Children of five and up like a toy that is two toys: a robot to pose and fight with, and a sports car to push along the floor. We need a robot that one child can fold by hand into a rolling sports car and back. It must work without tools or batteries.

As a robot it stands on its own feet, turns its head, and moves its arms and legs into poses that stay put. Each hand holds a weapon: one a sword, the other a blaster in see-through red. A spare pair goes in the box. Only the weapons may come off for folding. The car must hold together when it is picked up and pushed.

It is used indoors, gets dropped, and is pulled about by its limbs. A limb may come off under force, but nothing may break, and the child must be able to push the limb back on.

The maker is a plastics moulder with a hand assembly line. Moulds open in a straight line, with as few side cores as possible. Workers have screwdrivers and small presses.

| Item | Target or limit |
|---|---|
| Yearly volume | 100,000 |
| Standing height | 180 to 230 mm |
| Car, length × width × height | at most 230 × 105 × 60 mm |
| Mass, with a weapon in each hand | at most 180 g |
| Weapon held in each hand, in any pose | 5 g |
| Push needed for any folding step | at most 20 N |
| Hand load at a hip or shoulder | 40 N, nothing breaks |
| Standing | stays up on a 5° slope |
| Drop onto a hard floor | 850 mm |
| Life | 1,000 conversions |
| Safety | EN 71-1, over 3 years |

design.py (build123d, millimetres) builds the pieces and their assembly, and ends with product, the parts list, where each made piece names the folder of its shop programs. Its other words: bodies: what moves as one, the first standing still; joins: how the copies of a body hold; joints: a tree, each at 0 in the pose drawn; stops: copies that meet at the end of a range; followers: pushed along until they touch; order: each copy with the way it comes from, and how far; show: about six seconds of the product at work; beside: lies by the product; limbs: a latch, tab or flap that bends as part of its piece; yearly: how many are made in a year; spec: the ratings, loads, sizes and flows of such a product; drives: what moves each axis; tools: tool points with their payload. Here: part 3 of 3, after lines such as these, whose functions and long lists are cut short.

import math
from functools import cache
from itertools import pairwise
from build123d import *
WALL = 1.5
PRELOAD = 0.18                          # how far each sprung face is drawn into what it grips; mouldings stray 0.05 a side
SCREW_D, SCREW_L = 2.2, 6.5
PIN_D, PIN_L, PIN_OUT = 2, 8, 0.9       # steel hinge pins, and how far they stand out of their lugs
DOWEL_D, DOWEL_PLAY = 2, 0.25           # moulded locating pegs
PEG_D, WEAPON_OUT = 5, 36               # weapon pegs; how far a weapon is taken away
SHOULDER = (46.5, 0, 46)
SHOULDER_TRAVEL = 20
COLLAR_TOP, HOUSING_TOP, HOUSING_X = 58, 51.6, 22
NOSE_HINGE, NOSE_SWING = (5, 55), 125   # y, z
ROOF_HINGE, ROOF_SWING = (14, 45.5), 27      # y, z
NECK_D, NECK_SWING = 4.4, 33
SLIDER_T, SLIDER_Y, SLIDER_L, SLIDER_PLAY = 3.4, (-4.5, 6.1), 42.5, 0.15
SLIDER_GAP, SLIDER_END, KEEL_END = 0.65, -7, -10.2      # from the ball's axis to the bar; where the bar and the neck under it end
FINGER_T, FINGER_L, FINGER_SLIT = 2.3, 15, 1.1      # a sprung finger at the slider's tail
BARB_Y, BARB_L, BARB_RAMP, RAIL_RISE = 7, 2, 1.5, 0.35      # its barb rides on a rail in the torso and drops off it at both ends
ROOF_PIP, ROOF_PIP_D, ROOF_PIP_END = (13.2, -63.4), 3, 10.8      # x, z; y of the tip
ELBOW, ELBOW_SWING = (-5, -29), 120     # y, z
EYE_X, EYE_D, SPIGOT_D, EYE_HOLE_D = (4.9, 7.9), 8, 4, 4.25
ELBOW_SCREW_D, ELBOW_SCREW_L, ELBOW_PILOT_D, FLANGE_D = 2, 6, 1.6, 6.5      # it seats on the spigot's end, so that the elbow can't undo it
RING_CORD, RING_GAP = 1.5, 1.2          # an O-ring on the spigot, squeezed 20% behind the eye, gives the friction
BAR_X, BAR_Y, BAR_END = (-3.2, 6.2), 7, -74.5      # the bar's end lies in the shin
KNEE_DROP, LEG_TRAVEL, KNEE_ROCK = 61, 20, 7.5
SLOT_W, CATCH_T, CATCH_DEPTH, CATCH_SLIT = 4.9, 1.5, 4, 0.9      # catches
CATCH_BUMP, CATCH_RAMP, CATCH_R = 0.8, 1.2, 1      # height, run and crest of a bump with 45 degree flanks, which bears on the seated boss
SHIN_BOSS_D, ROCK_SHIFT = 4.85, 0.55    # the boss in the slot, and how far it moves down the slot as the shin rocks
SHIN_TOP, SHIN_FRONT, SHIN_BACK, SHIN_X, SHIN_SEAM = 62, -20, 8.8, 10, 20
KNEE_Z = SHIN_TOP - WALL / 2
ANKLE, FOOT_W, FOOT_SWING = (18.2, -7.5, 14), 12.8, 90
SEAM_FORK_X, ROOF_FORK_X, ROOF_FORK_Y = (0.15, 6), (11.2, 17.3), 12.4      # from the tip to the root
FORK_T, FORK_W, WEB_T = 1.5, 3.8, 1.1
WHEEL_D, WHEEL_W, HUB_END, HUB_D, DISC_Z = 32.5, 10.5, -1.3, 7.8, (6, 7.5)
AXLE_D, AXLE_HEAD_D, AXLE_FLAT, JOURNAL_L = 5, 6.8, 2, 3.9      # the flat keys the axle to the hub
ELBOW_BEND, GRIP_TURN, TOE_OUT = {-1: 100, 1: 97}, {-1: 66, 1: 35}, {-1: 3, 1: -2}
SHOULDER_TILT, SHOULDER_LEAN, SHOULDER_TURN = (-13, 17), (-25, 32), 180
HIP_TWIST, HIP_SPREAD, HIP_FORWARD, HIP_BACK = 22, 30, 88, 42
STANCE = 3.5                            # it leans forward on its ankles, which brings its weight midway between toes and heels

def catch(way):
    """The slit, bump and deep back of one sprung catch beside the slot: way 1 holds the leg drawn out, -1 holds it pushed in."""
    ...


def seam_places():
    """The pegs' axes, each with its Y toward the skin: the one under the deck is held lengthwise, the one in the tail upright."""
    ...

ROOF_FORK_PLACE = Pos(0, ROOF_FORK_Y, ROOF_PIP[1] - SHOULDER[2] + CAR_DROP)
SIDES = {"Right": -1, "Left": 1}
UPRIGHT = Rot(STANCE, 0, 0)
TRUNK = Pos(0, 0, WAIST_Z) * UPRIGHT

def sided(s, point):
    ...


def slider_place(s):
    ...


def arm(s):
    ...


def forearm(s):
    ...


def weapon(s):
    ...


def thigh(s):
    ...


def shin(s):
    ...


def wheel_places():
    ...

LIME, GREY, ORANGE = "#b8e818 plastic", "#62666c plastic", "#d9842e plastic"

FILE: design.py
MOULDED = {"Torso back": GREY, "Torso front": GREY, "Head": LIME, "Head plate": LIME, "Nose": LIME, "Roof": LIME, "Thigh": ORANGE, "Foot": ORANGE,
           "Wheel": "#202022 plastic", "Stub axle": LIME, "Sword": LIME, "Hip axle": "#38393c plastic", "Shoulder slider": GREY,
           "Blaster": "#e6221e plastic",       # it is translucent
           **{f"{side} {name}": colour for side in SIDES for name, colour in (("door", LIME), ("forearm", GREY), ("rear half", LIME), ("shin cover", GREY))}}
RESINS = {"Hip axle": "acetal (POM)", "Shoulder slider": "acetal (POM)", "Blaster": "PC"}


def point(place, *at):
    return [round(v, 4) for v in (place * Pos(*at)).position]


def heading(place, *way):
    return [round(v, 5) for v in (Rot(*place.orientation) * Pos(*way)).position]


def ball(name, limb, s, wanted):
    axis = Vector(heading(limb(s), s, 0, 0))
    frame = Plane((0, 0, 0), x_dir=axis.cross(min(Vector(0, 1, 0), Vector(0, 0, 1), key=lambda e: abs(axis.dot(e)))), z_dir=axis).location
    angles = (frame.inverse() * UPRIGHT * wanted * Rot(*limb(s).orientation).inverse() * frame).orientation
    return {f"{name}.{part}": round(a, 2) for part, a in zip(("tilt", "lean", "turn"), angles)}


def each_side(values):
    return {name: v for side, s in SIDES.items() for name, v in values(side.lower(), s).items()}


ARMS_SQUARE = each_side(lambda side, s: ball(f"{side} shoulder", arm, s, Rot(0, 0, 0)))
ARMS_UP = each_side(lambda side, s: ball(f"{side} shoulder", arm, s, Rot(0, -s * 8, 0) * Rot(-70, 0, 0)))
ELBOWS_DOWN = each_side(lambda side, s: {f"{side} elbow": -ELBOW_BEND[s]})
SHOULDERS_IN = each_side(lambda side, s: {f"{side} shoulder spread": SHOULDER_TRAVEL})
LEGS_SHUT = each_side(lambda side, s: {**ball(f"{side} hip", thigh, s, Rot(0, 0, 0)), f"{side} knee.turn": KNEE_ROCK})
LEGS_IN = each_side(lambda side, s: {f"{side} knee.slide": LEG_TRAVEL})
FEET_IN = each_side(lambda side, s: {f"{side} foot": FOOT_SWING})
KICK = ball("left hip", thigh, 1, Rot(-45, 0, 0) * Rot(0, -KNEE_ROCK, 0))

bodies = {"torso": ["Torso back-1"], "head": ["Head-1", "Head plate-1", "Screw-4"], "nose": ["Nose-1"], "roof": ["Roof-1"]}
joins = [[f"{name} pin-{k}", "Torso back-1", "press"] for name in ("Nose", "Roof") for k in (1, 2)]
joints = [
    {"name": "neck", "type": "hinge", "on": "torso", "moves": "head", "at": point(TRUNK, 0, 0, COLLAR_TOP), "axis": heading(TRUNK, 0, 0, 1),
     "range": [-NECK_SWING, NECK_SWING], "holds_by": ["Head-1", "Torso front-1"]},
    {"name": "nose fold", "type": "hinge", "on": "torso", "moves": "nose", "at": point(TRUNK, 0, *NOSE_HINGE), "axis": [-1, 0, 0],
     "range": [0, NOSE_SWING], "holds_by": ["Nose-1", "Torso back-1"], "after": ARMS_SQUARE},
    {"name": "roof fold", "type": "hinge", "on": "torso", "moves": "roof", "at": point(TRUNK, 0, *ROOF_HINGE), "axis": [1, 0, 0],
     "range": [0, ROOF_SWING], "holds_by": ["Roof-1", "Torso back-1"]}]
stops, limbs, followers, limb_groups, limb_steps, weapon_steps = [], [], [], [], [], []


def sprung(name, copy, place, box, root, axis, swing, pushed_by, hand=1):
    """Lists a finger of a piece that another piece bends aside; hand is -1 on a mirrored piece."""
    ends = [(hand * x, y, z) for x, y, z in box]
    limbs.append({"name": name, "of": copy, "box": [[round(pick(v), 2) for v in zip(*ends)] for pick in (min, max)], "at": point(place, hand * root[0], *root[1:]),
                  "axis": heading(place, axis[0], hand * axis[1], hand * axis[2]), "range": [0, swing]})
    followers.append({"joint": name, "between": [name, pushed_by], "toward": -1})


def sprung_fork(name, copy, s, place, ends, d, pushed_by):
    for way, which in ((1, "first"), (-1, "second")):
        inner, middle = way * (d / 2 - PRELOAD - 0.2), way * (d / 2 + FORK_T / 2)
        box = [point(place, ends[0] - 0.1, -FORK_W / 2 - 0.2, inner), point(place, ends[1], FORK_W / 2 + 0.2, inner + way * (FORK_T + 0.4))]
        sprung(f"{name} {which} finger", copy, shin(s), box, point(place, ends[1] + 2, 0, middle), heading(place, 0, way, 0), 2.5, pushed_by, s)


for name, place in zip(("deck", "tail"), seam_places()):
    sprung_fork(name, "Left rear half-1", 1, place, SEAM_FORK_X, DOWEL_D, "Right rear half-1")

for n, (Side, s) in enumerate(SIDES.items(), 1):
    side, held = Side.lower(), "Sword-1" if s > 0 else "Blaster-1"
    door, hand, rear, cover = (f"{Side} {name}-1" for name in ("door", "forearm", "rear half", "shin cover"))
    slider, bar, foot, elbow_screw, ring = (f"{name}-{n}" for name in ("Shoulder slider", "Thigh", "Foot", "Elbow screw", "Friction ring"))
    screws = [f"Screw-{3 + 2 * n + k}" for k in range(2)]
    arm_out, leg_out, leg_in = heading(arm(s), s, 0, 0), heading(shin(s), s, 0, 0), heading(shin(s), -s, 0, 0)
    arm_in, ankle = heading(arm(s), -s, 0, 0), {"at": point(shin(s) * sided(s, ANKLE), 0, 0, 0), "axis": heading(shin(s), -1, 0, 0)}
    square = {part: ARMS_SQUARE[f"{side} shoulder.{part}"] for part in ("tilt", "lean", "turn")}
    swings = {"tilt": SHOULDER_TILT, "lean": [-s * a for a in SHOULDER_LEAN], "turn": (-SHOULDER_TURN, SHOULDER_TURN)}
    shoulder_range = {part: sorted(round(square[part] + a, 2) for a in ends) for part, ends in swings.items()}
    shut = LEGS_SHUT[f"{side} hip.lean"]
    hip_range = {"tilt": [-HIP_TWIST, HIP_TWIST], "lean": sorted((shut, shut + s * HIP_SPREAD)), "turn": sorted((-s * HIP_FORWARD, s * HIP_BACK))}
    bodies |= {f"{side} slider": [slider], f"{side} upper arm": [door, ring, elbow_screw], f"{side} forearm": [hand], f"{side} weapon": [held],
               f"{side} thigh": [bar], f"{side} shin": [rear, cover, *screws], f"{side} foot": [foot]}
    joins += [[door, slider, "snap"], [bar, "Hip axle-1", "snap"], [slider, "Torso back-1", "snap"]]
    joints += [
        {"name": f"{side} shoulder spread", "type": "slide", "on": "torso", "moves": f"{side} slider", "at": point(TRUNK * sided(s, SHOULDER), 0, 0, 0),
         "axis": [-s, 0, 0], "range": [0, SHOULDER_TRAVEL], "holds_by": [f"{side} slider finger", "Torso back-1"],
         "after": {**ARMS_SQUARE, "nose fold": NOSE_SWING, **FEET_IN, **LEGS_SHUT}},
        {"name": f"{side} shoulder", "type": "ball", "on": f"{side} slider", "moves": f"{side} upper arm", "at": point(arm(s), 0, 0, 0), "axis": arm_out,
         "range": shoulder_range, "holds_by": [door, slider], "after": ARMS_SQUARE},
        {"name": f"{side} elbow", "type": "hinge", "on": f"{side} upper arm", "moves": f"{side} forearm", "at": point(forearm(s), s * EYE_X[1], 0, 0),
         "axis": heading(arm(s), -1, 0, 0), "range": [-ELBOW_BEND[s], ELBOW_SWING - ELBOW_BEND[s]], "holds_by": [ring, hand], "after": ARMS_UP},
        {"name": f"{side} grip", "type": "slide", "on": f"{side} forearm", "moves": f"{side} weapon", "at": point(weapon(s), 0, 0, 0),
         "axis": heading(weapon(s), 0, 0, 1), "range": [0, WEAPON_OUT], "loose": True, "holds_by": [held, hand]},       # the peg also turns in the grip
        {"name": f"{side} hip", "type": "ball", "on": "torso", "moves": f"{side} thigh", "at": point(thigh(s), 0, 0, 0), "axis": heading(thigh(s), s, 0, 0),
         "range": hip_range, "holds_by": [bar, "Hip axle-1"], "lifted": True, "after": {**ARMS_SQUARE, f"{side} knee.turn": KNEE_ROCK, "roof fold": ROOF_SWING}},
        # The knee doesn't bend: the shin slides on the bar, and rocks sideways to keep the sole flat.
        {"name": f"{side} knee", "type": "turn-slide", "on": f"{side} thigh", "moves": f"{side} shin", "at": point(shin(s), s * SHIN_SEAM, 0, KNEE_Z),
         "axis": heading(thigh(s), 0, 0, 1), "about": heading(thigh(s), 0, -s, 0), "range": {"slide": [0, LEG_TRAVEL + ROCK_SHIFT], "turn": [0, KNEE_ROCK]},
         "holds_by": [bar, cover], "lifted": True, "after": {**ARMS_UP, "roof fold": ROOF_SWING}},
        {"name": f"{side} foot", "type": "hinge", "on": f"{side} shin", "moves": f"{side} foot", **ankle, "range": [-STANCE, FOOT_SWING], "holds_by": [foot, cover], "lifted": True}]
    stops += [{"joint": f"{side} knee.turn", "at": KNEE_ROCK, "between": [bar, cover]}, {"joint": f"{side} knee.turn", "at": 0, "between": [bar, rear]},
              *[{"joint": f"{side} knee.slide", "at": end, "between": [bar, rear]} for end in (0, LEG_TRAVEL + ROCK_SHIFT)],
              {"joint": f"{side} elbow", "at": -ELBOW_BEND[s], "between": [hand, door]}]
    for way, name in ((1, "out"), (-1, "in")):
        slit = catch(way)[0]
        (y0, z0), (y1, z1) = (way * (SLOT_W / 2 - CATCH_BUMP - 0.1), slit[0][1] - way * 0.1), (slit[2][0] + way * 0.1, slit[2][1])
        box = [(BAR_X[1] - CATCH_DEPTH - 0.1, y0, z0), (BAR_X[1] + 0.1, y1, z1)]
        sprung(f"{side} leg {name} catch", bar, thigh(s) * Rot(0, 0, 90 * (1 - s)), box, (BAR_X[1] - WALL / 2, way * (SLOT_W + CATCH_T) / 2, z1 + way * 2), (1, 0, 0), 4.5, rear)
    finger, root = SLIDER_Y[1] - FINGER_T, FINGER_L - SLIDER_L
    sprung(f"{side} slider finger", slider, slider_place(s), [(-SLIDER_L - 0.1, finger - 0.1, 0), (root, BARB_Y + 0.1, 5)],
           (root, finger + FINGER_T / 2, SLIDER_GAP + SLIDER_T / 2), (0, 0, 1), 3.4, "Torso back-1")
    sprung_fork(f"{side} roof", rear, s, ROOF_FORK_PLACE, ROOF_FORK_X, ROOF_PIP_D, "Roof-1")
    wheel_steps = []
    for k, (end, carrier, out) in enumerate((("front", "upper arm", arm_out), ("rear", "shin", leg_out))):
        wheel, axle, wheel_screw = (f"{name}-{n + 2 * k}" for name in ("Wheel", "Stub axle", "Wheel screw"))
        bodies[f"{side} {end} wheel"] = [wheel, axle, wheel_screw]
        joints.append({"name": f"{side} {end} wheel", "type": "hinge", "on": f"{side} {carrier}", "moves": f"{side} {end} wheel",
                       "at": point(wheel_places()[n + 2 * k - 1], 0, 0, HUB_END - JOURNAL_L / 2), "axis": [s * v for v in out]})
        wheel_steps.append([{"put": [axle], "from": [-v for v in out], "travel": 45}, *[{"put": [copy], "from": out, "travel": 20} for copy in (wheel, wheel_screw)]])
    limb_groups += [
        {"group": f"{side} leg", "steps": [{"put": [rear]}, *wheel_steps[1], {"put": [bar], "from": leg_in, "travel": 50},
                                           {"put": [foot], "turn": {**ankle, "angle": FOOT_SWING}, "from": leg_in, "travel": 35},
                                           {"put": [cover], "from": leg_in, "travel": 35}, {"put": screws, "from": leg_in, "travel": 35}]},
        {"group": f"{side} arm", "steps": [{"put": [door]}, *wheel_steps[0], *[{"put": [copy], "from": arm_in, "travel": 20} for copy in (ring, hand, elbow_screw, slider)]]}]
    limb_steps += [{"put": [f"@{side} leg"], "from": heading(thigh(s), s, 0, 0), "travel": 50}, {"put": [f"@{side} arm"], "from": [s, 0, 0], "travel": 45}]
    weapon_steps.append({"put": [held], "from": heading(weapon(s), 0, 0, 1), "travel": 20})

FRONT, BACK = heading(TRUNK, 0, -1, 0), heading(TRUNK, 0, 1, 0)
product = {
    "name": "Transforming car robot toy",
    "yearly": 100000,
    "pieces": {**{name: {"folder": name.lower().replace(" ", "_"), "material": RESINS.get(name, "ABS"), "finish": finish} for name, finish in MOULDED.items()},
               "Screw": {"bought": f"TAPPING {SCREW_D}x{SCREW_L}"},
               "Wheel screw": {"bought": f"TAPPING {SCREW_D}x{SCREW_L}", "finish": "blackened steel"},
               "Elbow screw": {"bought": f"flange-head tapping screw {ELBOW_SCREW_D} x {ELBOW_SCREW_L}", "material": "steel", "finish": "zinc steel", "grams": 0.35,
                               "threads": [{"male": True, "d": ELBOW_SCREW_D, "pitch": -1, "from": [0, 0, 0], "to": [0, 0, -ELBOW_SCREW_L]}]},
               "Friction ring": {"bought": f"ORING {SPIGOT_D}x{RING_CORD}"},
               "Nose pin": {"bought": f"headed knurled pin {PIN_D} x {PIN_L}", "material": "steel", "finish": "zinc steel", "grams": 0.26},
               "Roof pin": {"bought": f"half-knurled pin {PIN_D} x {PIN_L}", "material": "steel", "finish": "zinc steel", "grams": 0.2}},
    "bodies": bodies, "joins": joins, "joints": joints, "stops": stops, "limbs": limbs, "followers": followers,
    "drives": [],       # it is unpowered: the wheels run free, and every other axis is moved by hand and held by friction
    "tools": [{"on": f"{Side} forearm-1", "at": point(weapon(s), 0, 0, 0), "payload_kg": 0.005} for Side, s in SIDES.items()],
    "beside": ["Sword-2", "Blaster-2"],       # a spare pair
    "order": [{"group": "head", "steps": [{"put": ["Head-1"]}, {"put": ["Head plate-1"], "from": BACK, "travel": 20}, {"put": ["Screw-4"], "from": BACK, "travel": 20}]},
              *limb_groups,
              {"put": ["Torso back-1"]},
              {"put": ["Hip axle-1"], "from": FRONT, "travel": 15},
              {"put": ["@head"], "from": FRONT, "travel": 35},
              {"put": ["Torso front-1"], "from": FRONT, "travel": 30},
              {"put": ["Screw-1", "Screw-2", "Screw-3"], "from": FRONT, "travel": 25},
              {"put": ["Nose-1"], "from": FRONT, "travel": 40},
              *[{"put": [f"Nose pin-{n}"], "from": [s, 0, 0], "travel": 35} for n, s in enumerate(SIDES.values(), 1)],
              {"put": ["Roof-1"], "from": BACK, "travel": 20},
              *[{"put": [f"Roof pin-{n}"], "from": [s, 0, 0], "travel": 45} for n, s in enumerate(SIDES.values(), 1)],
              *limb_steps[::2], *limb_steps[1::2], *weapon_steps,
              {"put": ["Sword-2", "Blaster-2"], "from": [0, 0, 1], "travel": 10}],
    "show": [{"move": ARMS_SQUARE, "seconds": 0.4},
             {"move": {**ARMS_UP, **KICK, "neck": 25}, "seconds": 0.9},
             {"move": {**ARMS_SQUARE, **dict.fromkeys(KICK, 0), "neck": 0, "right grip": WEAPON_OUT, "left grip": WEAPON_OUT}, "seconds": 1},
             {"move": {"nose fold": NOSE_SWING, "roof fold": 20, **FEET_IN}, "seconds": 1.2},
             {"move": LEGS_SHUT, "seconds": 0.6},
             {"move": LEGS_IN, "seconds": 0.5},
             {"move": SHOULDERS_IN, "seconds": 0.6},
             {"move": {**ELBOWS_DOWN, "roof fold": 0}, "seconds": 0.8},
             {"move": {f"{side.lower()} {end} wheel": 360 for side in SIDES for end in ("front", "rear")}, "seconds": 1}],
    "spec": {"grams": 145, "use": "toy", "drop_mm": 850},
}
